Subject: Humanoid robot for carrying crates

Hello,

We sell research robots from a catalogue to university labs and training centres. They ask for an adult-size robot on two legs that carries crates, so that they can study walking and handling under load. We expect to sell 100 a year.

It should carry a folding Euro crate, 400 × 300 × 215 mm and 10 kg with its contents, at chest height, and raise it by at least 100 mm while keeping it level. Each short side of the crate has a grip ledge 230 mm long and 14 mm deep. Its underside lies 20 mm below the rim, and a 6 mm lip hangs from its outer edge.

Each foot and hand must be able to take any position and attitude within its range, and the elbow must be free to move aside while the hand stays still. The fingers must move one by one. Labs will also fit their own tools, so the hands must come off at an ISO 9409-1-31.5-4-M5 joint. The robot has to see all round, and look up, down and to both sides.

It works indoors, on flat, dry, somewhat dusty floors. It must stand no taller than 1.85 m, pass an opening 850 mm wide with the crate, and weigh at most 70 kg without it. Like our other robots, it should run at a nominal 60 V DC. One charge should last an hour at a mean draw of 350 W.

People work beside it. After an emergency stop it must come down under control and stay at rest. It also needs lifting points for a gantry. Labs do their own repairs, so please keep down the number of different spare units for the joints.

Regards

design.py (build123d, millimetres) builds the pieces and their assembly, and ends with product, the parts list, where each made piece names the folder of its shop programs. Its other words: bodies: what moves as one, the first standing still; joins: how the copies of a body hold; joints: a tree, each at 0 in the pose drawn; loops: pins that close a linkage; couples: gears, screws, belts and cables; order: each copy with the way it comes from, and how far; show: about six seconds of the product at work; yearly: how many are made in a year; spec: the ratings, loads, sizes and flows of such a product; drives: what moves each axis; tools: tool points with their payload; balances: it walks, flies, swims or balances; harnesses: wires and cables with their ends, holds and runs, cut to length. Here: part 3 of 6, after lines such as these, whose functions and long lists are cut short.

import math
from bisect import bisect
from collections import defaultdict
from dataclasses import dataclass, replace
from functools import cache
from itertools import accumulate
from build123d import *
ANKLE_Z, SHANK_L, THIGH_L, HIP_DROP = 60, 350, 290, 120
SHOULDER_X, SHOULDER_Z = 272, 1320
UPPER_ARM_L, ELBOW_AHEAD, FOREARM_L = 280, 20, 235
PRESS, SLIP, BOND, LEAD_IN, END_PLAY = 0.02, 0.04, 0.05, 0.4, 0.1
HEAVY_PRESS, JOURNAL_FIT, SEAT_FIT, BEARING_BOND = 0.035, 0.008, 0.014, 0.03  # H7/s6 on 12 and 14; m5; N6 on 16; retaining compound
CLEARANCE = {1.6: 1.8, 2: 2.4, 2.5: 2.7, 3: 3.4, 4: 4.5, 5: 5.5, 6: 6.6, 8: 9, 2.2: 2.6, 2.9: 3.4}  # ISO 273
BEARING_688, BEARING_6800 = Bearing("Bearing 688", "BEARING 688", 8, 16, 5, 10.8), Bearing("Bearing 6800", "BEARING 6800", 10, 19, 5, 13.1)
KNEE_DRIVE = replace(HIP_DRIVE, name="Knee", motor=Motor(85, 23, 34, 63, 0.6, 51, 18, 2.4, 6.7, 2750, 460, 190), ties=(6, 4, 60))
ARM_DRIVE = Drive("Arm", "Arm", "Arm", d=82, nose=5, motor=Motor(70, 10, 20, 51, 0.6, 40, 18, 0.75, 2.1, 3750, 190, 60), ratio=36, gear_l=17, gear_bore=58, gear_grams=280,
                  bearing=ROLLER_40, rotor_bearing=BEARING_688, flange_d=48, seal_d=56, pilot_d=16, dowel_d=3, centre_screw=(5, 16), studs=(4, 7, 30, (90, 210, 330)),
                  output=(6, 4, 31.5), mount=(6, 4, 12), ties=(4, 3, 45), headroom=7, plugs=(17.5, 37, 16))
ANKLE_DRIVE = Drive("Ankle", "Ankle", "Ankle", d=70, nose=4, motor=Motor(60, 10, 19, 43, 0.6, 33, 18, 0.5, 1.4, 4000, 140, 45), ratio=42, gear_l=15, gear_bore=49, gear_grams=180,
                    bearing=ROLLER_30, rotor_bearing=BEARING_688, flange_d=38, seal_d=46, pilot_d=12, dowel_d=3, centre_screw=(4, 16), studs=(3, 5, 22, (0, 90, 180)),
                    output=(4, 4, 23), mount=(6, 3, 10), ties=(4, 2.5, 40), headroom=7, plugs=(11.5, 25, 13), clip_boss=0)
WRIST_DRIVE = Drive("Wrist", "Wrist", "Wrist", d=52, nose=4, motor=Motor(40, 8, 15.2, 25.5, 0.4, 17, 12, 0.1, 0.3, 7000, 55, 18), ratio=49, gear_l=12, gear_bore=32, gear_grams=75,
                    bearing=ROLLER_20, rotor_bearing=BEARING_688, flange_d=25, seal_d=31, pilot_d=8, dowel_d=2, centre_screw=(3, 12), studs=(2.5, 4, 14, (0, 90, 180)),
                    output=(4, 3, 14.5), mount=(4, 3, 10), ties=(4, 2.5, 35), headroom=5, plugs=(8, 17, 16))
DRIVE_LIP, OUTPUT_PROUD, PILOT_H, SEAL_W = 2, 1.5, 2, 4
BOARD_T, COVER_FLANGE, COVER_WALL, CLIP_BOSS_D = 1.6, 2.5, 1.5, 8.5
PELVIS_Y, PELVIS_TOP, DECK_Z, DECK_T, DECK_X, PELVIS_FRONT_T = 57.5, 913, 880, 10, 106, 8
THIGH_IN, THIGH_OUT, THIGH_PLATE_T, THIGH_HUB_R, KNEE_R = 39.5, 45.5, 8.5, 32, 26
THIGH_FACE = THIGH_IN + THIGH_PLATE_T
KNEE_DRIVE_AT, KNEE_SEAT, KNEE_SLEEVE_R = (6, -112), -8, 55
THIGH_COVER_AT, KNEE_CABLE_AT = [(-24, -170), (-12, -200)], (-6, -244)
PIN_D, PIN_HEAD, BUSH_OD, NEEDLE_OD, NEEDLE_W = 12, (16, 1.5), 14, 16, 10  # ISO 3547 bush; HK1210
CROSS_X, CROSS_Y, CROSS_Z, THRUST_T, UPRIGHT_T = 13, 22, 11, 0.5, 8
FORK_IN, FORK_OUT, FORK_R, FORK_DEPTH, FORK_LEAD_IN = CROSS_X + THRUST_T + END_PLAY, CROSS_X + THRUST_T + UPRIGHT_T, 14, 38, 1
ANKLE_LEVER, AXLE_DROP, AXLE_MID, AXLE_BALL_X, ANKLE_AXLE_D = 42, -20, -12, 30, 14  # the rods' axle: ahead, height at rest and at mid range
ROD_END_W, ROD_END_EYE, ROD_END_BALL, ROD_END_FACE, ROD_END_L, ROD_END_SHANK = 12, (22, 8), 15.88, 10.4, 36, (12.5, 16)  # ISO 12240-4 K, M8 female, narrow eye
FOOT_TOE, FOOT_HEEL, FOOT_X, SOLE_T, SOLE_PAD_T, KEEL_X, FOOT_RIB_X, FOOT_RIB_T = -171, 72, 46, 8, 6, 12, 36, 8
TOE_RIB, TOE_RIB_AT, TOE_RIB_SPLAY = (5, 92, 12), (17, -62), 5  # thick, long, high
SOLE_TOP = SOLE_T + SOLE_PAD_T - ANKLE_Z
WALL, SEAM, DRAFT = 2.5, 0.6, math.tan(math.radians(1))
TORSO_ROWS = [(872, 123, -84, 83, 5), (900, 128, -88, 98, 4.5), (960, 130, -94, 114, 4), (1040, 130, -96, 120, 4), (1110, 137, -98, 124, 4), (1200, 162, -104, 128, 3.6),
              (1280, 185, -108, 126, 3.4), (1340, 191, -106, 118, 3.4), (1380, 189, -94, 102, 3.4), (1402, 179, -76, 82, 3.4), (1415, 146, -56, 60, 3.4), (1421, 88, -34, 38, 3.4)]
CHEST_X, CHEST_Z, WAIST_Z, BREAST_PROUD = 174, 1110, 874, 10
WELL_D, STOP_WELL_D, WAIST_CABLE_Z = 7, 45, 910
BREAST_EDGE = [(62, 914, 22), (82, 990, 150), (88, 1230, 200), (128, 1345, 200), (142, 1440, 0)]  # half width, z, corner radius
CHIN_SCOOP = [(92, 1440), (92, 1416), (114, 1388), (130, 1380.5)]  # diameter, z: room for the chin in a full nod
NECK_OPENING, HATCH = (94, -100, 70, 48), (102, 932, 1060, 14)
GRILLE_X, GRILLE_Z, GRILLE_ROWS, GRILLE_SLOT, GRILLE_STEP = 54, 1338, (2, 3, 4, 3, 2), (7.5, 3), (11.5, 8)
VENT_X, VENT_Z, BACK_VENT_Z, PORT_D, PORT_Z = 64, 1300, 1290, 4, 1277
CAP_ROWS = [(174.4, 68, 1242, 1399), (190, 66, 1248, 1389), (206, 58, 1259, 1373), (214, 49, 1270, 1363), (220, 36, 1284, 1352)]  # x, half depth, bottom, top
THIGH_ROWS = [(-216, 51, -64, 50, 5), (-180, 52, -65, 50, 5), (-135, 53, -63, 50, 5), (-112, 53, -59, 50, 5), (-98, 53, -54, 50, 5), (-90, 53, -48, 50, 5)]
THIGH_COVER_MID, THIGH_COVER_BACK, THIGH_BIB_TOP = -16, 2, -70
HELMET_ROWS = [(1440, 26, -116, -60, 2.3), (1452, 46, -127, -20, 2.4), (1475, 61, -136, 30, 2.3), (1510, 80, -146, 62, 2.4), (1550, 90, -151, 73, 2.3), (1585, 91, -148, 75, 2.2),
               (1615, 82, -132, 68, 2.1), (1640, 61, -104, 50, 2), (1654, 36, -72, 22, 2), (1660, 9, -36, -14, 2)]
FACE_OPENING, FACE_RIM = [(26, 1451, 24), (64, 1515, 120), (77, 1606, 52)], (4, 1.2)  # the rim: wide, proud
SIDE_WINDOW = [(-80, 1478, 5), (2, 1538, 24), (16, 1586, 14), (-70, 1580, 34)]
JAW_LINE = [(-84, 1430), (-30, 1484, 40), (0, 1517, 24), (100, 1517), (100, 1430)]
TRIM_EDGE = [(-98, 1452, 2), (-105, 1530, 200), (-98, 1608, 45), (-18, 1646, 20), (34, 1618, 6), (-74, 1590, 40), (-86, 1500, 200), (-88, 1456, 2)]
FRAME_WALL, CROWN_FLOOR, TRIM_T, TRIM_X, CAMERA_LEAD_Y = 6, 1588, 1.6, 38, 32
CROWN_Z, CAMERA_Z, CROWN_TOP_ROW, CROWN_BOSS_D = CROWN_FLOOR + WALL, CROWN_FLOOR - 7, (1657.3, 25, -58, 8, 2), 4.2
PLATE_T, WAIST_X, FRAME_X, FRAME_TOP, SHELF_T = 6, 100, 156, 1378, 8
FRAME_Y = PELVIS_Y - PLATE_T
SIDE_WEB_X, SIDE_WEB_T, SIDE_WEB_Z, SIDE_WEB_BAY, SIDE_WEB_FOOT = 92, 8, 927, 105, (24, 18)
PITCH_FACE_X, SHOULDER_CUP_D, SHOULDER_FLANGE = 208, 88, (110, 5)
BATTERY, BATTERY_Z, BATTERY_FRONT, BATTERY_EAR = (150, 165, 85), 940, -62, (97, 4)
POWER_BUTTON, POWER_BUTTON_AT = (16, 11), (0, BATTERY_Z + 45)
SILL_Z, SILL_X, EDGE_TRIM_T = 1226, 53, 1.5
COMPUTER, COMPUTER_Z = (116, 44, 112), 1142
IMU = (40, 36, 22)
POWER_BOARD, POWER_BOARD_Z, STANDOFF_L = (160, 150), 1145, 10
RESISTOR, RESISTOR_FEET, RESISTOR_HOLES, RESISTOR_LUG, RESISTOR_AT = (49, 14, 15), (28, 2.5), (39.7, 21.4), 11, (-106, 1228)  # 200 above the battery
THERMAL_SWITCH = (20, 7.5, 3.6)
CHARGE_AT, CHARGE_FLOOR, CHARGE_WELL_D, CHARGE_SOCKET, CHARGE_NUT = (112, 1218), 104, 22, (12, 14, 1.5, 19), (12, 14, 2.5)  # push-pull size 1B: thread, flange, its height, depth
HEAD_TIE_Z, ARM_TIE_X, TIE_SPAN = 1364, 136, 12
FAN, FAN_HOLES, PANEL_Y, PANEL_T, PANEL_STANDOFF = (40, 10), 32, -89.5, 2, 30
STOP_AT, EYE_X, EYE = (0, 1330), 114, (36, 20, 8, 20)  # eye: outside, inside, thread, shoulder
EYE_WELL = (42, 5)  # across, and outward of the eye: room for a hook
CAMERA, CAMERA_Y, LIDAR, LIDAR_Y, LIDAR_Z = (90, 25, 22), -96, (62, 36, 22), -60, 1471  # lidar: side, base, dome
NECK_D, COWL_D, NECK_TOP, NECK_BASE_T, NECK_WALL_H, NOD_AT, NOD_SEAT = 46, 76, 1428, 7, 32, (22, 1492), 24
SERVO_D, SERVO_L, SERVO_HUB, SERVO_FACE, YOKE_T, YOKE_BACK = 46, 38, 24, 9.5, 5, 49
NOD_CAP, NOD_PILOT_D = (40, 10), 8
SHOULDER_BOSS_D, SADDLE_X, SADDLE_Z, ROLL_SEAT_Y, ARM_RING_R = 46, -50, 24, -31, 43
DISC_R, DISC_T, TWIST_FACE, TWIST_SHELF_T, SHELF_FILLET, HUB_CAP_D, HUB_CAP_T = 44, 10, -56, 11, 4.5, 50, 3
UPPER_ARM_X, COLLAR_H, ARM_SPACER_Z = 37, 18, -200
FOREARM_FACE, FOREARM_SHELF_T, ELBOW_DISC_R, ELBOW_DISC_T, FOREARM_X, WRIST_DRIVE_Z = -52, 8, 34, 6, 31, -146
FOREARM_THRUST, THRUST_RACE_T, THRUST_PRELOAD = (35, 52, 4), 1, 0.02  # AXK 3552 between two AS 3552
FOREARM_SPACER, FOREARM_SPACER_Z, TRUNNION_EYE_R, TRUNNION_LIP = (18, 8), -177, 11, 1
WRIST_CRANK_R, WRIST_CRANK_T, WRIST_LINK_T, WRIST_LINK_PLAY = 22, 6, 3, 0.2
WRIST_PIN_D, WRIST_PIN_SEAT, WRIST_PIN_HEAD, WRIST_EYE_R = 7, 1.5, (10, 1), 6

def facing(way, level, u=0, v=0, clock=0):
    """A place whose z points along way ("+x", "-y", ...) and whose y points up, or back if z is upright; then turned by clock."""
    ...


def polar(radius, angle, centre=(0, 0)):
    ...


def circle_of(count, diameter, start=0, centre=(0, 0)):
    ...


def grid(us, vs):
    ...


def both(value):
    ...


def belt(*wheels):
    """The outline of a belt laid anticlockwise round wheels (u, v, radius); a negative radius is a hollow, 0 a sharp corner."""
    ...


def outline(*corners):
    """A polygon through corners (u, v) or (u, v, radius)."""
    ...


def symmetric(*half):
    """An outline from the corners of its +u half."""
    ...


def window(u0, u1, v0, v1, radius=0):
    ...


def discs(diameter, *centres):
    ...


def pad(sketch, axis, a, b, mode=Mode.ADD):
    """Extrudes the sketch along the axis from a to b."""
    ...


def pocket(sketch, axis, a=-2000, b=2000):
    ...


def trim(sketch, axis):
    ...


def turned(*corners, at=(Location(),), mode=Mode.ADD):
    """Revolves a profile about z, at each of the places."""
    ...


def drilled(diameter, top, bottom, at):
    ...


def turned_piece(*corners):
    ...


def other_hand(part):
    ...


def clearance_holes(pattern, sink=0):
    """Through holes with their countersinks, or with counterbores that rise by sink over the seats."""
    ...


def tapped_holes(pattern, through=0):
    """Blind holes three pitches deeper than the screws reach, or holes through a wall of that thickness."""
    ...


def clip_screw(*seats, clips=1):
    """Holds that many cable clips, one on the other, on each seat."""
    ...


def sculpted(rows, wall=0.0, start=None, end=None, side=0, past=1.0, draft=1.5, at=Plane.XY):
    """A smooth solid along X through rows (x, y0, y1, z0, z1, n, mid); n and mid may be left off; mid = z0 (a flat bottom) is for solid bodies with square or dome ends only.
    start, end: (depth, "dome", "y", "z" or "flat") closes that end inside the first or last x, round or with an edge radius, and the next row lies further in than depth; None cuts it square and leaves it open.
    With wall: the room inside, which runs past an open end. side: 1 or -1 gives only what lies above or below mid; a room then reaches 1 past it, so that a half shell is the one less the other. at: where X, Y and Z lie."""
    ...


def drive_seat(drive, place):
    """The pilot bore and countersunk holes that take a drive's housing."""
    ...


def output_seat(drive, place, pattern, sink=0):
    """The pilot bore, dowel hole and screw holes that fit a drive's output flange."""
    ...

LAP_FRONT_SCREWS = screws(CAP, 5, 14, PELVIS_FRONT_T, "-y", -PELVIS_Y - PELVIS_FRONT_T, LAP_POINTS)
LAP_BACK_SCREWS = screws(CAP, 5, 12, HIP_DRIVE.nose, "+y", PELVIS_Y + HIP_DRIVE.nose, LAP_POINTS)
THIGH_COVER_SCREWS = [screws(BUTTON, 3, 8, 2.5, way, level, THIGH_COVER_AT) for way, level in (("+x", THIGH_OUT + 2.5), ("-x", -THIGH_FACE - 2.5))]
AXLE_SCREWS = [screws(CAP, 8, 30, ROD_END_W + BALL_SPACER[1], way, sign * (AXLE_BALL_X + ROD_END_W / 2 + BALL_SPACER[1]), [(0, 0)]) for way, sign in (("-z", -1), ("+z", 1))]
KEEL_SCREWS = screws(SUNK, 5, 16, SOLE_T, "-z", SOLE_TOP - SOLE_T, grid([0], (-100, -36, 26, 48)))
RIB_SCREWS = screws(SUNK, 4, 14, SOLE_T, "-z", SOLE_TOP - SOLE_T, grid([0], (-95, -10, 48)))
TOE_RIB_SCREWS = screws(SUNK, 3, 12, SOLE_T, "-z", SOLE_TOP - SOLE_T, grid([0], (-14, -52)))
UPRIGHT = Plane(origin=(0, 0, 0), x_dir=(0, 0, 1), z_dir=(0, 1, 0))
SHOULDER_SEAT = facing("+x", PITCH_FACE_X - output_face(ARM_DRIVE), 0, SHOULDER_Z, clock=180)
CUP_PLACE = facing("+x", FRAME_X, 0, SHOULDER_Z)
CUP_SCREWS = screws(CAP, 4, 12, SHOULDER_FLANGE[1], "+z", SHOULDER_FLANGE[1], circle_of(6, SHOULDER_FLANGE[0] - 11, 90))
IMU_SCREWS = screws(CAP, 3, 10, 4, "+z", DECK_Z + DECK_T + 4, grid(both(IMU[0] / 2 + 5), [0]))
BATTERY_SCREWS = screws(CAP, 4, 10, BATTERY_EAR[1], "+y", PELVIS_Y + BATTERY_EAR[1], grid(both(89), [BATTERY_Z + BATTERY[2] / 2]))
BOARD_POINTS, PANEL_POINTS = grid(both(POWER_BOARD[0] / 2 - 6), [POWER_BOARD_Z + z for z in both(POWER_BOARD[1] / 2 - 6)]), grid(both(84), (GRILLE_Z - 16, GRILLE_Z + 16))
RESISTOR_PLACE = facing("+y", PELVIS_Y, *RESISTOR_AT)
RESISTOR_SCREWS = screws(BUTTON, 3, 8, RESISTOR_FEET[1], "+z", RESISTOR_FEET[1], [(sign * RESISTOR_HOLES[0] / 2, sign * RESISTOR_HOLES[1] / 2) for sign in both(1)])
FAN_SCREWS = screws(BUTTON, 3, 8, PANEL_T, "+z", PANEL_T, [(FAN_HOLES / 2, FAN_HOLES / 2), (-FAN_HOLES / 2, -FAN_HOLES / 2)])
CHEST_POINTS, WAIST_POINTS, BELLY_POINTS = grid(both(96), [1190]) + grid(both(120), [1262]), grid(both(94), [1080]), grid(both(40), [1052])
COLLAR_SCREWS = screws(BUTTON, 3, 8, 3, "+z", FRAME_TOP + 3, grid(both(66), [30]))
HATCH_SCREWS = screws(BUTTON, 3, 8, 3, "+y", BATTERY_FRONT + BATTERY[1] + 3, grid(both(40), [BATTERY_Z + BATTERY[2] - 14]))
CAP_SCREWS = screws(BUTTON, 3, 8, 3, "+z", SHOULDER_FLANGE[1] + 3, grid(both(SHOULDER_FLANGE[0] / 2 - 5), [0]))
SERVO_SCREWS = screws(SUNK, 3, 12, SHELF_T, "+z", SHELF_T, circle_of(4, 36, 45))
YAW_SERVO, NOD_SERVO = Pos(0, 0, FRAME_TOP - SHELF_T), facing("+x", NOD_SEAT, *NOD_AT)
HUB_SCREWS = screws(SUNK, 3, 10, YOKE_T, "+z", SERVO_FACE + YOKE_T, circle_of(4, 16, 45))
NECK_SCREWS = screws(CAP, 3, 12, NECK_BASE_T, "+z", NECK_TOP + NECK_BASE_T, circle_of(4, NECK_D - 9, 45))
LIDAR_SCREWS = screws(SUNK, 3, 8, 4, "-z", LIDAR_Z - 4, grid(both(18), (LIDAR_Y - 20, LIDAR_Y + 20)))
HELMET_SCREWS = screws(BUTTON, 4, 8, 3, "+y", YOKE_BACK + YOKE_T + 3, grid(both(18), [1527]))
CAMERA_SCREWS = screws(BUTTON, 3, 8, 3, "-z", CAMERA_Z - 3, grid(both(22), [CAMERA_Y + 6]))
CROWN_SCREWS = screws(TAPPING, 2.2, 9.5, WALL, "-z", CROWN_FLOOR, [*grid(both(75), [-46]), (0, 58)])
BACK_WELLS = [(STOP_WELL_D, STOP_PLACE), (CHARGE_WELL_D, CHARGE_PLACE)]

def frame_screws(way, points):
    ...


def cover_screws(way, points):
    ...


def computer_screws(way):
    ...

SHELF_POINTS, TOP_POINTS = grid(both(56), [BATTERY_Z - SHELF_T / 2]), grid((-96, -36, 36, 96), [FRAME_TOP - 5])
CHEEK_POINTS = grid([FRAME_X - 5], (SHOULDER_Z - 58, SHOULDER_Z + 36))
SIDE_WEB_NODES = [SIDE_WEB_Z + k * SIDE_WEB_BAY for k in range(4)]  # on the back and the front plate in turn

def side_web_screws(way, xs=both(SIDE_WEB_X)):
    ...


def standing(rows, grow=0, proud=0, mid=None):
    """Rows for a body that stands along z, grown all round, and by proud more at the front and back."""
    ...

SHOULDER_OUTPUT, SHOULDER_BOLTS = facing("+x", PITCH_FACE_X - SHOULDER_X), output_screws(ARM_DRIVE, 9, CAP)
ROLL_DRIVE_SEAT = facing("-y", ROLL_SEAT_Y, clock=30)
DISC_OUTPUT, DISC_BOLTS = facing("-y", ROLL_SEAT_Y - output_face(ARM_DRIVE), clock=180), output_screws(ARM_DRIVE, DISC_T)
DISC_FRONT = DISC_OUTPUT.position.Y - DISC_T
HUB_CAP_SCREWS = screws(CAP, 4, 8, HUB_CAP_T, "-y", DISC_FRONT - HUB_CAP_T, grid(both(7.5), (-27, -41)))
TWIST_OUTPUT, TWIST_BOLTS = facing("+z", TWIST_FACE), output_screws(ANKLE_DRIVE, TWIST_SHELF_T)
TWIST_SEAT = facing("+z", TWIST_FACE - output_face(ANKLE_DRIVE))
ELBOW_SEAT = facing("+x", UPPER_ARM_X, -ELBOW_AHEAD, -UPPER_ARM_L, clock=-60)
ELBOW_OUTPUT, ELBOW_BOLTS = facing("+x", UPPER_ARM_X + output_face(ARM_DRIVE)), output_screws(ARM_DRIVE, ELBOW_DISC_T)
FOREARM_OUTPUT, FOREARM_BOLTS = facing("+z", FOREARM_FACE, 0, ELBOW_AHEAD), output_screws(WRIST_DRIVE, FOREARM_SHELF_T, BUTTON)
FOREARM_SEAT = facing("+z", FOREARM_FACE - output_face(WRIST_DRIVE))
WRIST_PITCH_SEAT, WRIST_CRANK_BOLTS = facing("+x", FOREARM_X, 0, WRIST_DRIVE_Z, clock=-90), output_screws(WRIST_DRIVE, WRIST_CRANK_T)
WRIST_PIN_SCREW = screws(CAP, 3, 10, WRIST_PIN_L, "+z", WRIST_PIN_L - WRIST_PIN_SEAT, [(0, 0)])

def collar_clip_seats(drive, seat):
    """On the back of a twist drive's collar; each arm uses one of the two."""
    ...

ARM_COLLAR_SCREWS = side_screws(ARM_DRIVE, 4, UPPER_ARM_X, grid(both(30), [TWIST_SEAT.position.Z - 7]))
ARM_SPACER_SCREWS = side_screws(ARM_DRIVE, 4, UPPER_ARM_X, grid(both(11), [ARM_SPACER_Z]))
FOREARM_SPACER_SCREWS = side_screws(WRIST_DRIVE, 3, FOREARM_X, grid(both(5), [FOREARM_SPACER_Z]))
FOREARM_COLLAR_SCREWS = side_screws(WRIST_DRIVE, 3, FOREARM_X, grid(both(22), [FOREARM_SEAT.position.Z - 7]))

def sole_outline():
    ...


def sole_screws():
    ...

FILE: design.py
def make_sole_plate():
    with BuildPart() as sole:
        pad(sole_outline(), "z", SOLE_TOP - SOLE_T, SOLE_TOP)
        for x in both((KEEL_X + FOOT_RIB_X - FOOT_RIB_T / 2) / 2):
            pocket(belt((x, TOE_RIB_AT[1] + 12, 8.5), (x, FOOT_HEEL - 15, 8.5)), "z", SOLE_TOP - 5, SOLE_TOP)
        for pattern in sole_screws():
            clearance_holes(pattern)
    return sole.part


def make_foot_keel():
    """The uprights for the ankle cross, and the eye for the rods' axle ahead of them."""
    gap, upright, top, eye = CROSS_Y + THRUST_T + END_PLAY, CROSS_Y + THRUST_T + UPRIGHT_T, 11, ANKLE_AXLE_D / 2 + 3.5
    with BuildPart() as keel:
        pad(outline((FOOT_TOE + 18, SOLE_TOP), (FOOT_HEEL - 8, SOLE_TOP), (FOOT_HEEL - 8, SOLE_TOP + 10, 4), (upright, -18, 8), (upright, top, 2), (gap + FORK_LEAD_IN, top), (gap, top - FORK_LEAD_IN),
                    (gap, -32, 7), (-gap, -32, 7), (-gap, top - FORK_LEAD_IN), (-gap - FORK_LEAD_IN, top), (-upright, top, 2), (-upright, AXLE_DROP + eye - 1.6, 2.6),
                    (3 - ANKLE_LEVER, AXLE_DROP + eye, 10), (-ANKLE_LEVER - eye, AXLE_DROP + eye, 10), (FOOT_TOE + 18, SOLE_TOP + 4, 2)), "x", *both(KEEL_X))
        pocket(belt((-84, -35, 5.5), (-62, -33, 7.5)), "x")
        for x in both(KEEL_X):  # the front upright enters the shank's fork at full pitch and roll
            pocket(window(-upright - 1, 0, top - 5, top + 1), "x", x - 1.5, x + 1.5)
        pocket(discs(PIN_D), "y")
        pocket(discs(ANKLE_AXLE_D, (-ANKLE_LEVER, AXLE_DROP)), "x")
        tapped_holes(KEEL_SCREWS)
    return keel.part


def make_foot_rib():
    with BuildPart() as rib:
        pad(outline((FOOT_TOE + 30, SOLE_TOP), (FOOT_HEEL - 10, SOLE_TOP), (FOOT_HEEL - 14, 4, 8), (26, 4, 8), (-8, -33, 20), (-100, -35, 20), (FOOT_TOE + 30, SOLE_TOP + 3, 2)), "x", *both(FOOT_RIB_T / 2))
        pocket(outline((6, -33, 5), (50, -33, 5), (49, -5, 5), (31, -5, 5)), "x")
        tapped_holes(RIB_SCREWS)
    return rib.part


def make_toe_rib():
    thick, long, high = TOE_RIB
    with BuildPart() as rib:
        pad(outline((-long, SOLE_TOP), (0, SOLE_TOP), (0, SOLE_TOP + high, 3), (-long / 2, SOLE_TOP + high, 20), (-long, SOLE_TOP + 3, 2)), "x", *both(thick / 2))
        tapped_holes(TOE_RIB_SCREWS)
    return rib.part


def make_ankle_axle():
    end, seat = AXLE_BALL_X - ROD_END_W / 2, ANKLE_AXLE_D + HEAVY_PRESS
    with BuildPart() as axle:
        turned((0, -end), (ROD_END_FACE, -end), (seat, 3 - end), (seat, end - 3), (ROD_END_FACE, end), (0, end))
        for pattern in AXLE_SCREWS:
            tapped_holes(pattern)
    return axle.part


def sole_pad(y0, y1):
    with BuildPart() as tread:
        pad(sole_outline(), "z", -ANKLE_Z, SOLE_PAD_T - ANKLE_Z)
        trim(window(-60, 60, y0, y1), "z")
        pocket(discs(12, *[(seat.position.X, seat.position.Y) for pattern in sole_screws() for seat in pattern.seats]), "z")
    return tread.part


def make_toe_pad():
    return sole_pad(FOOT_TOE - 1, -60)


def make_heel_pad():
    return sole_pad(-22, FOOT_HEEL + 1)


# ======== Covers: the four large shells and the helmet's crown are moulded in ABS, the others sintered in PA12; all are painted
@cache
def make_thigh_cover_left():
    """Its bib runs on up round the knee's drive and crank."""
    rows, top = standing(THIGH_ROWS, mid=THIGH_COVER_MID), THIGH_ROWS[-1][0]
    sleeve, inside = discs(2 * KNEE_SLEEVE_R, KNEE_DRIVE_AT), discs(2 * KNEE_SLEEVE_R - 4, KNEE_DRIVE_AT)
    with BuildPart() as room:
        add(sculpted(rows, 2, draft=0, at=UPRIGHT))
        pocket(window(-70, -38, top - 2, 0), "x", 1 - THIGH_IN, THIGH_OUT)
        pocket(discs(12, *THIGH_COVER_AT), "x", THIGH_OUT, 70)
        pocket(discs(12, *THIGH_COVER_AT), "x", -70, -THIGH_FACE)
    with BuildPart() as cover:
        add(sculpted(rows, draft=0, at=UPRIGHT))
        add(room.part, mode=Mode.SUBTRACT)
        pad(sleeve & window(-70, 0, top - 1, THIGH_BIB_TOP), "x", 1 - THIGH_IN, THIGH_OUT)
        pocket(inside, "x", -THIGH_IN, THIGH_OUT + 0.5)
        pocket(window(KNEE_DRIVE_AT[0] - KNEE_SLEEVE_R + 2.5, 0, top - 3, 0), "x", KNEE_SEAT - KNEE_DRIVE.nose - 0.5, KNEE_SEAT + 0.5)  # for the frame's web
        pocket(window(THIGH_COVER_BACK, 100, -300, 0), "x")
        pocket(belt((*KNEE_DRIVE_AT, KNEE_DRIVE.d / 2 + 1), (60, KNEE_DRIVE_AT[1], KNEE_DRIVE.d / 2 + 1)), "x", THIGH_OUT - 3, 70)
        for pattern in THIGH_COVER_SCREWS:
            clearance_holes(pattern, sink=8)
    return cover.part


def make_thigh_cover_right():
    return other_hand(make_thigh_cover_left())


def breast_outline(grow=0):
    (x0, z0, r0), *upper = BREAST_EDGE
    return symmetric((x0 + grow, z0 - grow, r0 + grow), *[(x + grow, z, r) for x, z, r in upper])


def drafted_window(x, front, back, radius=0):
    """Seen from above: 2 x wide at the shells' parting, and narrower toward front and back."""
    return symmetric((x + DRAFT * front, front, radius), (x, 0), (x - DRAFT * back, back, radius))


def drafted_above(z):
    """Seen from the side: all above a floor that rises from z at the parting."""
    return symmetric((0, z), (200, z + 200 * DRAFT), (200, 1500))


def drafted_prism(shape, grow, y, draft=DRAFT):
    """From the parting outward; its section at y is shape(grow)."""
    with BuildPart() as prism:
        loft([Pos(0, math.copysign(1, y) * level, 0) * Plane.XZ.location * shape(grow + draft * (abs(y) - level)) for level in (-5, 150)], ruled=True)
    return prism.part


def breastplate(grow=0):
    return drafted_prism(breast_outline, grow, -100, 3 * DRAFT)


def neck_outline(grow=0):
    x, front, back, radius = NECK_OPENING
    return drafted_window(x + grow, front - grow, back + grow, radius + grow)


def hatch_outline(grow=0):
    x, bottom, top, radius = HATCH
    return window(-x - grow, x + grow, bottom - grow, top + grow, radius + grow)


def slots(rows, *centres):
    with BuildSketch(mode=Mode.PRIVATE) as sketch:
        with Locations(*[(x + (k - (count - 1) / 2) * GRILLE_STEP[0], z + (row - (len(rows) - 1) / 2) * GRILLE_STEP[1]) for x, z in centres for row, count in enumerate(rows) for k in range(count)]):
            SlotOverall(*GRILLE_SLOT)
    return sketch.sketch


@cache
def torso_body(wall=0, raised=False):
    rows = standing(TORSO_ROWS, mid=0)
    if raised:
        rows = [(z + 1.5, *rest) for z, *rest in standing(TORSO_ROWS, 2, BREAST_PROUD - 2, mid=0)]
    return sculpted(rows, wall, past=-wall, at=UPRIGHT)


def shell_screws(way):
    return cover_screws(way, CHEST_POINTS + WAIST_POINTS + (BELLY_POINTS if way == "-y" else []))

@cache
def skin_outside(way):
    """The front or back half of the torso as a solid, with the wells for its screws."""
    sign = 1 if way == "+y" else -1
    with BuildPart() as half:
        if sign < 0:
            add(torso_body(0, True))
            add(breastplate(), mode=Mode.INTERSECT)
        add(torso_body())
        trim(symmetric((CHEST_X, sign * SEAM / 2), (CHEST_X - 200 * DRAFT, sign * 200)), "z")
        trim(drafted_above(WAIST_Z), "x")
        turned((0, 0), (WELL_D, 0), (WELL_D + 120 * DRAFT, 100), (0, 100), at=shell_screws(way).seats, mode=Mode.SUBTRACT)
        clearance_holes(shell_screws(way))
        if sign > 0:
            for d, place in BACK_WELLS:
                turned((0, 0), (d, 0), (d + 6, 30), (0, 30), at=[place], mode=Mode.SUBTRACT)
    return half.part


@cache
def skin_room(way):
    """The room inside that half, less the bosses that reach to the frame."""
    pattern, boss = shell_screws(way), WELL_D + 1.4 * WALL
    with BuildPart() as room:
        if way == "-y":
            add(torso_body(WALL, True))
            add(breastplate(-WALL), mode=Mode.INTERSECT)
        add(torso_body(WALL))
        trim(drafted_window(CHEST_X - WALL, -200, 200), "z")
        trim(drafted_above(WAIST_Z + WALL), "x")
        turned((0, -pattern.grip), (boss, -pattern.grip), (boss + 120 * DRAFT, 97), (0, 97), at=pattern.seats, mode=Mode.SUBTRACT)
        if way == "+y":
            for d, place in BACK_WELLS:
                turned((0, -WALL), (d + 2 * WALL, -WALL), (d + 2 * WALL + 6, 30), (0, 30), at=[place], mode=Mode.SUBTRACT)
    return room.part


def chest_openings(way):
    sign = 1 if way == "+y" else -1
    with BuildPart() as openings:
        pad(discs(SHOULDER_FLANGE[0] + 4, (-sign, SHOULDER_Z)), "x", -200, 200)
        pad(neck_outline(SEAM), "z", FRAME_TOP - 8, 1500)
        for x in both(EYE_X):
            pad(discs(EYE_WELL[0], (x + math.copysign(EYE_WELL[1], x), 0)), "z", FRAME_TOP, 1500)
        if sign < 0:
            pad(slots(GRILLE_ROWS, *grid((-GRILLE_X, 0, GRILLE_X), [GRILLE_Z])), "y", -70, -200)
            pad(slots((2, 1, 2), *grid(both(VENT_X), [VENT_Z])), "y", -70, -200)
            pad(discs(PORT_D, *grid((-VENT_X, 0, VENT_X), [PORT_Z])), "y", -70, -200)
        else:
            pad(slots((5, 6, 5), *grid(both(VENT_X), [BACK_VENT_Z])), "y", 90, 200)
            pad(discs(22.3, STOP_AT), "y", 90, 200)  # IEC 60947-5-1
            pad(discs(CHARGE_SOCKET[0] + 0.2, CHARGE_AT), "y", 90, 200)
            pad(belt((0, SHOULDER_Z, 9), (73, SHOULDER_Z, 7)), "x", -200, 200)  # for the arms' cables
    return openings.part


def waist_openings(way):
    with BuildPart() as openings:
        pad(drafted_above(CHEST_Z - SEAM), "x", -200, 200)
        pad(drafted_window(DECK_X + 7, -PELVIS_Y - 15, PELVIS_Y + 15, 10), "z", WAIST_Z - 10, DECK_Z)
        if way == "-y":
            add(breastplate(1 + SEAM))
        else:
            add(drafted_prism(hatch_outline, SEAM, 110))
            pad(belt((-10, WAIST_CABLE_Z, 17), (12, WAIST_CABLE_Z, 16)), "x", -200, 200)  # for the legs' cables
    return openings.part


@cache
def torso_skin(way):
    with BuildPart() as skin:
        add(skin_outside(way))
        add(skin_room(way), mode=Mode.SUBTRACT)
    return skin.part


def chest_half(way):
    with BuildPart() as shell:
        add(torso_skin(way))
        trim(drafted_above(CHEST_Z), "x")
        add(chest_openings(way), mode=Mode.SUBTRACT)
    return shell.part


def waist_half(way):
    with BuildPart() as cover:
        add(torso_skin(way))
        add(waist_openings(way), mode=Mode.SUBTRACT)
    return cover.part


def make_chest_shell():
    return chest_half("-y")


def make_back_shell():
    return chest_half("+y")


def make_waist_front_cover():
    return waist_half("-y")


def make_waist_back_cover():
    return waist_half("+y")


def make_belly_cover():
    with BuildPart() as cover:
        add(torso_skin("-y"))
        pocket(drafted_above(CHEST_Z - SEAM), "x")
        add(breastplate(1), mode=Mode.INTERSECT)
    return cover.part


def make_battery_hatch():
    with BuildPart() as hatch:
        add(torso_skin("+y"))
        trim(hatch_outline(), "y")
        for seat in HATCH_SCREWS.seats:
            pad(discs(12, (seat.position.X, seat.position.Z)), "y", BATTERY_FRONT + BATTERY[1], 117)
        clearance_holes(HATCH_SCREWS, sink=30)
        pocket(discs(POWER_BUTTON[0] + 2, POWER_BUTTON_AT), "y")
    return hatch.part


def chin_scoop(grow=0):
    floor = CHIN_SCOOP[-1][1] - grow
    with BuildPart() as scoop:
        turned(*[(d - 2 * grow, z - grow) for d, z in CHIN_SCOOP], (300, floor), (300, CHIN_SCOOP[0][1] - grow))
        trim(outline((-160, floor - 1), (-12 + grow, floor - 1, 16), (22 + grow, 1450), (-160, 1450)), "x")
    return scoop.part


def make_collar():
    top = TORSO_ROWS[-1][0]
    with BuildPart() as room:
        add(torso_body(WALL))
        add(chin_scoop(WALL), mode=Mode.SUBTRACT)
        drilled(11, 60, -3, COLLAR_SCREWS.seats)
    with BuildPart() as collar:
        add(torso_body())
        pad(neck_outline(), "z", FRAME_TOP, 1500, Mode.INTERSECT)
        add(room.part, mode=Mode.SUBTRACT)
        add(chin_scoop(), mode=Mode.SUBTRACT)
        pad(neck_outline() & window(-100, 100, -110, -74), "z", FRAME_TOP, FRAME_TOP + WALL)
        turned((COWL_D + 9, top - 5), (COWL_D + 14, top - 5), (COWL_D, NECK_TOP - 1), (NECK_D + 3, NECK_TOP - 1), (NECK_D + 3, top - 2), (COWL_D + 6, top - 2))
        pocket(discs(NECK_D + 3), "z")
        pocket(window(-24, 24, 52, 90, 6), "z")  # for the head's cables
        clearance_holes(COLLAR_SCREWS, sink=50)
    return collar.part


def make_shoulder_cap():
    rows = [(x, -y, y, bottom, top, 2.3, SHOULDER_Z) for x, y, bottom, top in CAP_ROWS]
    pattern = CAP_SCREWS.at(CUP_PLACE)
    with BuildPart() as room:
        add(sculpted(rows, 2, draft=0))
        pocket(window(-100, 100, 1200, 1500), "x", CAP_ROWS[-1][0] - 2, 300)
        drilled(10, 60, -3, pattern.seats)
    with BuildPart() as cap:
        add(sculpted(rows, draft=0))
        add(room.part, mode=Mode.SUBTRACT)
        turned((0, -3), (9.6, -3), (9.6, 14), (0, 14), at=pattern.seats)
        pocket(discs(SHOULDER_BOSS_D + 4, (0, SHOULDER_Z)), "x")
        clearance_holes(pattern, sink=60)
    return cap.part


def helmet_body(wall=0):
    return sculpted(standing(HELMET_ROWS), wall, draft=0, at=UPRIGHT)


def face_openings():
    with BuildPart() as openings:
        pad(symmetric(*FACE_OPENING), "y", -200, CAMERA_Y - CAMERA[1] / 2)
        pad(symmetric((CAMERA[0] / 2 + 1, CAMERA_Z, 8), (CAMERA[0] / 2 + 0.5, CAMERA_Z + CAMERA[2] + 0.5, 8)), "y", -200, CAMERA_Y + CAMERA[1] / 2 + 0.5)
    return openings.part


def crown_room():
    with BuildPart() as room:
        add(sculpted(standing([*HELMET_ROWS[5:9], CROWN_TOP_ROW]), WALL, past=0, draft=0, at=UPRIGHT))
        with BuildPart(mode=Mode.SUBTRACT):
            turned((0, 0), (CROWN_BOSS_D, 0), (CROWN_BOSS_D + 60 * DRAFT, -50), (0, -50), at=CROWN_SCREWS.seats)
            tapped_holes(CROWN_SCREWS)
    return room.part


def make_helmet_crown():
    with BuildPart() as crown:
        add(helmet_body())
        trim(window(-200, 200, CROWN_Z, 1700), "x")
        add(crown_room(), mode=Mode.SUBTRACT)
        add(face_openings(), mode=Mode.SUBTRACT)
    return crown.part


def make_helmet_frame():
    """Open on all sides, so that the lidar looks all round; its top ledge carries the camera and the crown."""
    back = YOKE_BACK + YOKE_T
    with BuildPart() as face_room:
        add(sculpted(standing(HELMET_ROWS[1:7], -FRAME_WALL), draft=0, at=UPRIGHT))
        pocket(outline((-200, CAMERA_Z - 3), (CAMERA_Y + 16, CAMERA_Z - 3), (CAMERA_Y + 26, CROWN_FLOOR), (200, CROWN_FLOOR), (200, 1700), (-200, 1700)), "x")
        pocket(window(-30, 30, 1500, 1536), "y", back, 100)
    (chin_x, chin_z, chin_r), *cheek = FACE_OPENING
    wide, proud = FACE_RIM
    with BuildPart() as frame:
        add(helmet_body(-proud))
        pad(symmetric((chin_x + wide / 2, chin_z - wide, chin_r + wide), *[(x + wide, z, r) for x, z, r in cheek]), "y", -200, CAMERA_Y - CAMERA[1] / 2 + 2, Mode.INTERSECT)
        add(helmet_body())
        trim(window(-200, 200, 1400, CROWN_Z), "x")
        add(face_room.part, mode=Mode.SUBTRACT)
        add(face_openings(), mode=Mode.SUBTRACT)
        pocket(outline(*SIDE_WINDOW), "x")
        pocket(outline(*JAW_LINE), "x")
        pocket(window(-56, 56, 1540, CROWN_FLOOR - 4, 16), "y", 0, 200)
        pocket(window(-41, 41, LIDAR_Y - LIDAR[0] / 2 - 3, back, 1), "z", 1400, 1538)
        pocket(symmetric((72, CAMERA_Y + 30, 10), (56, CAMERA_LEAD_Y + 20, 48)), "z", CROWN_FLOOR - 1, CROWN_Z)
        clearance_holes(HELMET_SCREWS, sink=30)
        clearance_holes(CAMERA_SCREWS)
        clearance_holes(CROWN_SCREWS)
    return frame.part


@cache
def make_helmet_trim_left():
    with BuildPart() as strip:
        add(helmet_body(-TRIM_T - 0.1))
        pad(outline(*TRIM_EDGE), "x", TRIM_X, 120, Mode.INTERSECT)
        add(helmet_body(-0.1), mode=Mode.SUBTRACT)
    return strip.part


def make_helmet_trim_right():
    return other_hand(make_helmet_trim_left())


# ======== Torso frame
def torso_plate(way):
    sign = 1 if way == "+y" else -1
    with BuildPart() as plate:
        pad(symmetric((WAIST_X, DECK_Z + DECK_T, 4), (WAIST_X, 1160, 60), (FRAME_X, SHOULDER_Z - 68, 20), (FRAME_X, FRAME_TOP, 4)), "y", sign * FRAME_Y, sign * PELVIS_Y)
        pocket(window(*both(BATTERY[0] / 2 + 3), BATTERY_Z + 2, BATTERY_Z + BATTERY[2] + 8, 7), "y")
        pocket(window(-41, 41, 1066, 1204, 12), "y")
        pocket(symmetric((SILL_X + 7, SILL_Z, 12), (132, 1306, 9), (70, 1306, 9), (70, 1355, 12)), "y")
        for x in both(69):
            pocket(window(x - 15, x + 15, 1116, 1180, 9), "y")
        clearance_holes(frame_screws(way, SHELF_POINTS + TOP_POINTS + CHEEK_POINTS + [(-x, z) for x, z in CHEEK_POINTS]))
        clearance_holes(computer_screws(way))
        clearance_holes(side_web_screws(way))
        tapped_holes(LAP_BACK_SCREWS if sign > 0 else LAP_FRONT_SCREWS, PLATE_T)
        tapped_holes(cover_screws(way, CHEST_POINTS + WAIST_POINTS + (BOARD_POINTS if sign > 0 else PANEL_POINTS + BELLY_POINTS)), PLATE_T)
        if sign > 0:
            tapped_holes(BATTERY_SCREWS, PLATE_T)
            tapped_holes(RESISTOR_SCREWS.at(RESISTOR_PLACE), PLATE_T)
            pocket(discs(4.5, *grid([k * TIE_SPAN / 2 for k in (-3, -1, 1, 3)], [HEAD_TIE_Z]), *grid(both(ARM_TIE_X), (SHOULDER_Z - TIE_SPAN / 2, SHOULDER_Z + TIE_SPAN / 2))), "y")  # for cable ties
    return plate.part


def make_torso_front_plate():
    return torso_plate("-y")


def make_torso_back_plate():
    return torso_plate("+y")


def make_edge_trim():
    with BuildPart() as channel:
        pad(window(FRAME_Y - EDGE_TRIM_T, PELVIS_Y + EDGE_TRIM_T, SILL_Z - 5, SILL_Z + EDGE_TRIM_T, 1), "x", *both(SILL_X))
        pocket(window(FRAME_Y, PELVIS_Y, SILL_Z - 6, SILL_Z), "x")
    return channel.part


def edge_holes(points):
    for way in ("-y", "+y"):
        tapped_holes(frame_screws(way, points))


def make_battery_shelf():
    with BuildPart() as shelf:
        pad(window(*both(BATTERY[0] / 2 + 6), *both(FRAME_Y)), "z", BATTERY_Z - SHELF_T, BATTERY_Z + 6)
        pocket(window(*both(BATTERY[0] / 2 + 0.5), -70, 70), "z", BATTERY_Z + 3, BATTERY_Z + 6)  # between the rails
        pocket(window(-46, 46, -43, 43, 10), "z")
        edge_holes(SHELF_POINTS)
    return shelf.part


def make_torso_side_web():
    """A zigzag that makes a truss of the two plates, from the pelvis to the shoulders."""
    (z0, z1, z2, z3), half, deep = SIDE_WEB_NODES, SIDE_WEB_FOOT[0] / 2, SIDE_WEB_FOOT[1]
    y, rise = FRAME_Y, deep * (SIDE_WEB_BAY - half) / (2 * FRAME_Y)
    with BuildPart() as web:
        pad(outline((y, z0 - half), (y, z0 + half), (-y, z1, 30), (y, z2 - half), (y, z2 + half), (deep - y, z3 - rise, 6), (deep - y, z3 + half, 4), (-y, z3 + half),
                    (-y, z3 - half), (y, z2, 30), (-y, z1 + half), (-y, z1 - half), (y - deep, z0 + rise, 6), (y - deep, z0 - half, 4)), "x", SIDE_WEB_X - SIDE_WEB_T / 2, SIDE_WEB_X + SIDE_WEB_T / 2)
        for way in ("-y", "+y"):
            tapped_holes(side_web_screws(way, [SIDE_WEB_X]))
    return web.part


def make_shoulder_cheek():
    with BuildPart() as cheek:
        pad(window(*both(FRAME_Y), SHOULDER_Z - 66, SHOULDER_Z + 55, 3), "x", FRAME_X - 10, FRAME_X)
        pocket(discs(ARM_DRIVE.d + 4, (0, SHOULDER_Z)), "x")
        tapped_holes(CUP_SCREWS.at(CUP_PLACE), 10)
        edge_holes(CHEEK_POINTS)
    return cheek.part


def make_shoulder_cup():
    """Carries the shoulder pitch drive out to the end of the cap."""
    seat, bore, spigot = SHOULDER_SEAT.position.X - FRAME_X, ARM_DRIVE.d + 1, ARM_DRIVE.d + 4 - SLIP
    with BuildPart() as cup:
        turned((0, seat), (bore, seat), (bore, -2), (spigot, -2, LEAD_IN), (spigot, 0), (SHOULDER_FLANGE[0], 0), SHOULDER_FLANGE, (SHOULDER_CUP_D, SHOULDER_FLANGE[1]),
               (SHOULDER_CUP_D, seat + ARM_DRIVE.nose, 1), (0, seat + ARM_DRIVE.nose))
        drive_seat(ARM_DRIVE, Pos(0, 0, seat))
        clearance_holes(CUP_SCREWS)
        tapped_holes(CAP_SCREWS, SHOULDER_FLANGE[1])
    return cup.part


def make_torso_top_plate():
    with BuildPart() as plate:
        pad(window(*both(EYE_X + 13), *both(FRAME_Y), 3), "z", FRAME_TOP - SHELF_T, FRAME_TOP)
        for sign in both(1):  # ribs round the edge screws
            pad(window(*both(EYE_X + 13), sign * (FRAME_Y - 14), sign * FRAME_Y, 3), "z", FRAME_TOP - SHELF_T - 2, FRAME_TOP)
        for x in both(66):
            pocket(window(x - 32, x + 32, -34, 20, 10), "z")
        pocket(discs(SERVO_HUB + 2), "z")
        pocket(discs(EYE[2], *grid(both(EYE_X), [0])), "z")
        clearance_holes(SERVO_SCREWS.at(YAW_SERVO))
        tapped_holes(COLLAR_SCREWS, SHELF_T)
        edge_holes(TOP_POINTS)
    return plate.part


def make_fan_panel():
    with BuildPart() as panel:
        pad(window(*both(PANEL_POINTS[-1][0] + 6), *both(FAN[0] / 2 + 3), 4), "z", 0, PANEL_T)
        for x in (-GRILLE_X, 0, GRILLE_X):
            pocket(discs(FAN[0] - 4, (x, 0)), "z")
            clearance_holes(FAN_SCREWS.at(Pos(x, 0, 0)))
        pocket(discs(CLEARANCE[3], *[(x, z - GRILLE_Z) for x, z in PANEL_POINTS]), "z")
    return panel.part


def make_power_board():
    with BuildPart() as board:
        pad(window(*both(POWER_BOARD[0] / 2), *both(POWER_BOARD[1] / 2)), "z", 0, BOARD_T)
        pocket(discs(3.2, *[(x, z - POWER_BOARD_Z) for x, z in BOARD_POINTS]), "z")
    return board.part


# ======== Neck
def make_neck_post():
    floor = YAW_SERVO.position.Z + SERVO_FACE
    with BuildPart() as post:
        turned((0, floor), (NECK_D, floor, LEAD_IN), (NECK_D, NECK_TOP, LEAD_IN), (NECK_D - 16, NECK_TOP), (NECK_D - 16, floor + YOKE_T), (0, floor + YOKE_T))
        pocket(discs(8), "z")
        clearance_holes(HUB_SCREWS.at(YAW_SERVO))
        tapped_holes(NECK_SCREWS)
    return post.part


def make_neck_bracket():
    with BuildPart() as bracket:
        pad(belt((0, 0, COWL_D / 2), (NOD_SEAT + SHELF_T, -26, 0), (NOD_SEAT + SHELF_T, COWL_D / 2, 0)), "z", NECK_TOP, NECK_TOP + NECK_WALL_H)
        pocket(window(-60, 26, NECK_TOP + NECK_BASE_T, 1500, 9), "x")
        pad(belt((-26, NECK_TOP, 0), (COWL_D / 2, NECK_TOP, 0), (*NOD_AT, SERVO_D / 2 + 1), (-22, NECK_TOP + NECK_BASE_T + 12, -12), (-26, NECK_TOP + NECK_BASE_T, 0)), "x", NOD_SEAT, NOD_SEAT + SHELF_T)
        pocket(discs(SERVO_HUB + 2, NOD_AT), "x")
        clearance_holes(SERVO_SCREWS.at(NOD_SERVO))
        clearance_holes(NECK_SCREWS)
    return bracket.part


def make_head_yoke():
    """An arm on the nodding servo, with the lidar's shelf in front and the helmet's pad behind."""
    inner, front, rear, back = NOD_SEAT + SERVO_FACE, LIDAR_Y - 28, LIDAR_Y + 28, YOKE_BACK + YOKE_T
    with BuildPart() as yoke:
        pad(belt((front, LIDAR_Z - 4, 0), (rear, LIDAR_Z - 4, 0), (*NOD_AT, 20), (back, 1519, 0), (back, 1535, 0), (YOKE_BACK, 1535, 0), (NOD_AT[0] - 4, NOD_AT[1] + 2, 18), (-30, 1502, -20), (front, LIDAR_Z, 0)), "x", inner, inner + YOKE_T)
        pad(window(front, rear, LIDAR_Z - 4, LIDAR_Z), "x", -25, inner)
        pad(window(YOKE_BACK, back, 1519, 1535), "x", -25, inner)
        pocket(discs(NOD_PILOT_D, NOD_AT), "x")
        clearance_holes(HUB_SCREWS.at(NOD_SERVO))
        clearance_holes(LIDAR_SCREWS)
        tapped_holes(HELMET_SCREWS, YOKE_T)
    return yoke.part


def make_nod_cap():
    """Covers the screws of the yoke's hub."""
    (d, high), stub = NOD_CAP, NOD_PILOT_D + PRESS
    return turned_piece((0, -2.8), (stub, -2.8, LEAD_IN), (stub, 0), (d, 0, 1), (d, high, 2), (0, high))


# ======== Bought units of torso and head
def make_servo_case():
    with BuildPart() as case:
        turned((0, -SERVO_L), (SERVO_D, -SERVO_L, 2), (SERVO_D, 0), (SERVO_HUB + 0.1, 0), (SERVO_HUB + 0.1, -4), (SERVO_HUB + 4.1, -4), (SERVO_HUB + 4.1, -10.1), (0, -10.1))
        tapped_holes(SERVO_SCREWS)
    return case.part


def make_servo_hub():
    with BuildPart() as hub:
        turned((0, -10.05), (SERVO_HUB + 4, -10.05), (SERVO_HUB + 4, -4.05), (SERVO_HUB, -4.05), (SERVO_HUB, SERVO_FACE), (8 - SLIP, SERVO_FACE), (8 - SLIP, SERVO_FACE + 2), (0, SERVO_FACE + 2))
        tapped_holes(HUB_SCREWS)
    return hub.part


def make_battery():
    bottom = BATTERY_Z + 3
    with BuildPart() as battery:
        pad(window(*both(BATTERY[0] / 2), bottom, bottom + BATTERY[2], 8), "y", BATTERY_FRONT, BATTERY_FRONT + BATTERY[1])
        pad(window(*both(BATTERY_EAR[0]), bottom + 24, bottom + 55, 6), "y", PELVIS_Y, PELVIS_Y + BATTERY_EAR[1])
        pad(discs(POWER_BUTTON[0], POWER_BUTTON_AT), "y", BATTERY_FRONT + BATTERY[1], BATTERY_FRONT + BATTERY[1] + POWER_BUTTON[1])
        clearance_holes(BATTERY_SCREWS)
        tapped_holes(HATCH_SCREWS)
    return battery.part


def make_brake_resistor():
    (long, wide, high), (span, thick) = RESISTOR, RESISTOR_FEET
    with BuildPart() as resistor:
        pad(window(*both(wide / 2), 0, high, 2), "x", *both(long / 2))
        pad(window(*both(long / 2), *both(span / 2), 2), "z", 0, thick)
        pad(discs(3, (0, high / 2)), "x", *both(long / 2 + RESISTOR_LUG))
        clearance_holes(RESISTOR_SCREWS)
    return resistor.part


def make_thermal_switch():
    long, wide, high = THERMAL_SWITCH
    with BuildPart() as switch:
        pad(window(*both(wide / 2), 0, high, 1), "x", *both(long / 2))
    return switch.part


def make_charge_socket():
    thread, flange, high, deep = CHARGE_SOCKET
    with BuildPart() as socket:
        turned((0, -deep), (thread - 2, -deep), (thread - 2, -9), (thread, -9), (thread, 0), (flange, 0), (flange, high, LEAD_IN), (9, high), (9, -8), (6.5, -8), (6.5, -2), (0, -2))
        pocket(discs(1.3, *circle_of(2, 3)), "z", -8, 0)
    return socket.part


def make_computer():
    with BuildPart() as box:
        pad(window(*both(COMPUTER[0] / 2), COMPUTER_Z - COMPUTER[2] / 2, COMPUTER_Z + COMPUTER[2] / 2, 6), "y", FRAME_Y - COMPUTER[1], FRAME_Y)
        pocket(discs(64, (0, COMPUTER_Z)), "y", FRAME_Y - 3, FRAME_Y)  # its fan's inlet
        tapped_holes(computer_screws("+y"))
    return box.part


def make_inertial_unit():
    with BuildPart() as unit:
        pad(window(*both(IMU[0] / 2), *both(IMU[1] / 2), 3), "z", DECK_Z + DECK_T, DECK_Z + DECK_T + IMU[2])
        pad(window(*both(IMU[0] / 2 + 10), -8, 8, 4), "z", DECK_Z + DECK_T, DECK_Z + DECK_T + IMU_SCREWS.grip)
        clearance_holes(IMU_SCREWS)
    return unit.part


def make_standoff(length):
    with BuildPart() as standoff:
        pad(outline(*circle_of(6, 6.35)), "z", 0, length)
        pad(discs(3), "z", -PLATE_T, 0)
        pocket(discs(3), "z", length - 6, length)
    return standoff.part


def make_fan():
    with BuildPart() as fan:
        pad(window(*both(FAN[0] / 2), *both(FAN[0] / 2), 3), "z", -FAN[1], 0)
        pocket(discs(FAN[0] - 3), "z")
        pad(discs(20), "z", -FAN[1], -1)
        pad(window(*both(FAN[0] / 2 - 1), -1.5, 1.5), "z", -FAN[1], 2 - FAN[1])
        tapped_holes(FAN_SCREWS)
    return fan.part


def make_speaker():
    with BuildPart() as speaker:
        pad(window(*both(FAN[0] / 2), *both(FAN[0] / 2), 3), "z", -16, 0)
        turned((0, 0), (34, 0), (12, -5), (0, -3), mode=Mode.SUBTRACT)
        tapped_holes(FAN_SCREWS)
    return speaker.part


def make_stop_button():
    return turned_piece((0, -30), (22, -30), (22, 0), (29, 0), (29, 7), (20, 7), (20, 12), (40, 12), (40, 22, 5), (0, 22))


def make_lifting_eye():
    outside, inside, thread, shoulder = EYE
    with BuildPart() as eye:
        turned((0, -SHELF_T - 2), (thread, -SHELF_T - 2), (thread, 0), (inside, 0), (inside, shoulder), (12, shoulder + 6), (0, shoulder + 6))
        with Locations(facing("+x", 0, 0, shoulder + outside / 2 + 1)):
            Torus((outside + inside) / 4, (outside - inside) / 4)
    return eye.part


def make_lidar():
    side, base, dome = LIDAR
    with BuildPart() as lidar:
        pad(window(*both(side / 2), LIDAR_Y - side / 2, LIDAR_Y + side / 2, 12), "z", LIDAR_Z, LIDAR_Z + base)
        chamfer(lidar.edges().group_by(Axis.Z)[-1], 7)
        with Locations((0, LIDAR_Y, LIDAR_Z + base - 2)):
            Sphere(dome)
        tapped_holes(LIDAR_SCREWS)
    return lidar.part


def make_depth_camera():
    bottom, front = CAMERA_Z, CAMERA_Y - CAMERA[1] / 2
    with BuildPart() as camera:
        pad(window(*both(CAMERA[0] / 2), bottom, bottom + CAMERA[2], 9), "y", front, front + CAMERA[1])
        pocket(discs(9, *grid((-30, -10, 20, 33), [bottom + CAMERA[2] / 2])), "y", front, front + 1)
        tapped_holes(CAMERA_SCREWS)
    return camera.part


# ======== Arm
@cache
def make_shoulder_bracket_left():
    """A saddle on the pitch drive's output, with the ring that holds the roll drive."""
    front = ROLL_SEAT_Y - ARM_DRIVE.nose
    with BuildPart() as bracket:
        pad(window(SADDLE_X, -35, *both(SADDLE_Z)), "y", ROLL_SEAT_Y, SADDLE_Z)
        pocket(discs(ARM_DRIVE.d + 1), "y")
        pad(belt((0, 0, ARM_RING_R), (SADDLE_X, SADDLE_Z, 0), (SADDLE_X, -SADDLE_Z, 0)), "y", front, ROLL_SEAT_Y)
        pad(discs(SHOULDER_BOSS_D), "x", SHOULDER_OUTPUT.position.X, SADDLE_X)
        drive_seat(ARM_DRIVE, ROLL_DRIVE_SEAT)
        output_seat(ARM_DRIVE, SHOULDER_OUTPUT, SHOULDER_BOLTS, sink=30)
    return bracket.part


def make_shoulder_bracket_right():
    return other_hand(make_shoulder_bracket_left())


def make_shoulder_disc():
    """On the roll drive's output; its shelf carries the upper arm."""
    back, top = DISC_FRONT + DISC_T, TWIST_FACE + TWIST_SHELF_T
    with BuildPart() as disc:
        pad(belt((0, 0, 21), (-26, back, 0), (26, back, 0)), "z", TWIST_FACE, top + SHELF_FILLET)
        pocket(window(back, 60, top, 0, SHELF_FILLET), "x")
        pad(belt((0, 0, DISC_R), (-28, TWIST_FACE, 0), (28, TWIST_FACE, 0)), "y", DISC_FRONT, back)
        pocket(discs(5.5, *[polar(DISC_R - 7, angle) for angle in range(0, 181, 60)]), "y")
        pocket(discs(2.5, *[polar(DISC_R - 7, angle) for angle in range(-30, 211, 60)]), "y")
        output_seat(ARM_DRIVE, DISC_OUTPUT, DISC_BOLTS)
        output_seat(ANKLE_DRIVE, TWIST_OUTPUT, TWIST_BOLTS)
        tapped_holes(HUB_CAP_SCREWS)
    return disc.part


def make_hub_cap():
    with BuildPart() as cap:
        pad(belt((0, 0, HUB_CAP_D / 2), (-20, -27, -6), (-10, -43, 4), (10, -43, 4), (20, -27, -6)), "z", 0, HUB_CAP_T)
        pocket(discs(15), "z")
        pocket(discs(9.5, *circle_of(6, ARM_DRIVE.output[2])), "z")
        clearance_holes(HUB_CAP_SCREWS.at(facing("-y", DISC_FRONT).inverse()))
    return cap.part


def twist_collar(drive, seat, x, patterns):
    top = seat.position.Z + drive.nose
    with BuildPart() as collar:
        pad(window(*both(x), *both(drive.d / 2 + 2.5), 3), "z", top - COLLAR_H, top)
        pocket(discs(drive.d + 1), "z", top - COLLAR_H, seat.position.Z)
        drive_seat(drive, seat)
        for pattern in (*patterns, clip_screw(*collar_clip_seats(drive, seat))):
            tapped_holes(pattern)
    return collar.part


def make_upper_arm_collar():
    return twist_collar(ANKLE_DRIVE, TWIST_SEAT, UPPER_ARM_X, ARM_COLLAR_SCREWS)


@cache
def make_upper_arm_plate_left():
    top = TWIST_FACE - OUTPUT_PROUD
    with BuildPart() as plate:
        pad(belt((31, top - 6, 6), (-31, top - 6, 6), (-27, top - 20, 10), (-84, -150, -60), (-44, -218, -20), (-ELBOW_AHEAD, -UPPER_ARM_L, ARM_RING_R), (84, -150, -60), (27, top - 20, 10)),
            "x", UPPER_ARM_X, UPPER_ARM_X + ARM_DRIVE.nose)
        pocket(belt((0, -88, 17), (0, -172, 12)), "x")
        drive_seat(ARM_DRIVE, ELBOW_SEAT)
        clearance_holes(ARM_COLLAR_SCREWS[0])
        clearance_holes(ARM_SPACER_SCREWS[0])
    return plate.part


def make_upper_arm_plate_right():
    return other_hand(make_upper_arm_plate_left())


def make_upper_arm_inner_plate():
    top = TWIST_FACE - OUTPUT_PROUD
    with BuildPart() as plate:
        pad(symmetric((20, ARM_SPACER_Z - 9, 8), (24, -130, 60), (37, top - 22, 10), (37, top, 6)), "x", -UPPER_ARM_X - ARM_DRIVE.nose, -UPPER_ARM_X)
        pocket(belt((0, -88, 17), (0, -172, 12)), "x")
        clearance_holes(ARM_COLLAR_SCREWS[1])
        clearance_holes(ARM_SPACER_SCREWS[1])
    return plate.part


def make_upper_arm_spacer():
    with BuildPart() as spacer:
        pad(window(*both(UPPER_ARM_X), -18, 18), "z", ARM_SPACER_Z - 5, ARM_SPACER_Z + 5)
        pocket(window(-22, 22, -12, 12, 9), "z")
        for pattern in ARM_SPACER_SCREWS:
            tapped_holes(pattern)
    return spacer.part

@cache
def make_elbow_bracket_left():
    """The forearm leans on the thrust bearing in its shelf, so that its moment only pulls along the twist drive's roller bearing: 2.5 kN of 7 at the elbow's peak."""
    face, near, far, (bore, outside, high) = ELBOW_OUTPUT.position.X, ELBOW_AHEAD - 17, ELBOW_AHEAD + 17, FOREARM_THRUST
    centre = (0, ELBOW_AHEAD)
    with BuildPart() as bracket:
        pad(belt((0, 0, ELBOW_DISC_R), (near - 9, FOREARM_FACE + FOREARM_SHELF_T + 0.5, -9), (near, FOREARM_FACE, 0), (far, FOREARM_FACE, 0), (far, FOREARM_FACE + FOREARM_SHELF_T, 0)), "x", face, face + ELBOW_DISC_T)
        pad(belt((*centre, outside / 2 + 2), (face - 9, near - 20, -20), (face, near, 0), (face, far, 0), (face - 9, far + 20, -20)), "z", FOREARM_FACE, FOREARM_FACE + FOREARM_SHELF_T)
        pocket(discs(outside + 0.6, centre) - discs(bore - 0.2, centre), "z", FOREARM_FACE, FOREARM_FACE - OUTPUT_PROUD + high - THRUST_PRELOAD)
        output_seat(ARM_DRIVE, ELBOW_OUTPUT, ELBOW_BOLTS)
        output_seat(WRIST_DRIVE, FOREARM_OUTPUT, FOREARM_BOLTS)
    return bracket.part


def make_elbow_bracket_right():
    return other_hand(make_elbow_bracket_left())


def make_thrust_needle_race():
    """The upper race with its cage; the row of needles is one ridge"""
    (bore, outside, high), t = FOREARM_THRUST, THRUST_RACE_T
    return turned_piece((bore, high), (outside, high), (outside, t + 0.3), (outside - 2, t + 0.3), (outside - 2, t), (bore + 4, t), (bore + 4, t + 0.3), (bore, t + 0.3))


def make_forearm_collar():
    return twist_collar(WRIST_DRIVE, FOREARM_SEAT, FOREARM_X, FOREARM_COLLAR_SCREWS)


def forearm_plate(outer):
    """The wrist's bearing goes in from inside, against a lip."""
    top, sign, wrist, lip = FOREARM_FACE - OUTPUT_PROUD, 1 if outer else -1, (0, -FOREARM_L), FOREARM_X + BEARING_688.width
    with BuildPart() as plate:
        pad(belt((23, top - 5, 5), (-23, top - 5, 5), (-8, WRIST_DRIVE_Z - 12, 20), (-39, 24 - FOREARM_L, -30), (*wrist, TRUNNION_EYE_R), (39, 24 - FOREARM_L, -30), (8, WRIST_DRIVE_Z - 12, 20)),
            "x", sign * FOREARM_X, sign * (FOREARM_X + WRIST_DRIVE.nose))
        pad(discs(2 * TRUNNION_EYE_R - 1, wrist), "x", sign * FOREARM_X, sign * (lip + TRUNNION_LIP))
        pocket(belt((0, -90, 16), (0, -102, 16)) if outer else belt((0, -90, 12), (0, WRIST_DRIVE_Z - 4, 16)), "x")
        pocket(discs(BEARING_688.outside - SEAT_FIT, wrist), "x", sign * FOREARM_X, sign * lip)
        pocket(discs(BEARING_688.outside - 2.5, wrist), "x")
        clearance_holes(FOREARM_COLLAR_SCREWS[not outer])
        clearance_holes(FOREARM_SPACER_SCREWS[not outer])
        if outer:
            drive_seat(WRIST_DRIVE, WRIST_PITCH_SEAT)
    return plate.part


def make_forearm_outer_plate():
    return forearm_plate(True)


def make_forearm_inner_plate():
    return forearm_plate(False)


def make_forearm_spacer():
    wide, thick = FOREARM_SPACER
    with BuildPart() as spacer:
        pad(window(*both(FOREARM_X), *both(wide / 2)), "z", FOREARM_SPACER_Z - thick / 2, FOREARM_SPACER_Z + thick / 2)
        for pattern in FOREARM_SPACER_SCREWS:
            tapped_holes(pattern)
    return spacer.part


def wrist_pin_seat(place, through=0):
    drilled(WRIST_PIN_D, 0.1, -WRIST_PIN_SEAT, [place])
    tapped_holes(WRIST_PIN_SCREW.at(place), through)


def make_wrist_crank():
    with BuildPart() as crank:
        pad(belt((0, 0, WRIST_DRIVE.flange_d / 2), (0, WRIST_CRANK_R, WRIST_EYE_R)), "z", 0, WRIST_CRANK_T)
        wrist_pin_seat(Pos(0, WRIST_CRANK_R, WRIST_CRANK_T), WRIST_CRANK_T)
        output_seat(WRIST_DRIVE, Location(), WRIST_CRANK_BOLTS)
    return crank.part


def make_wrist_link():
    ends = (0, 0), (0, -FOREARM_L - WRIST_DRIVE_Z)
    with BuildPart() as link:
        pad(belt(*[(*end, WRIST_EYE_R) for end in ends]), "z", 0, WRIST_LINK_T)
        pocket(discs(WRIST_PIN_D, *ends), "z")
    return link.part
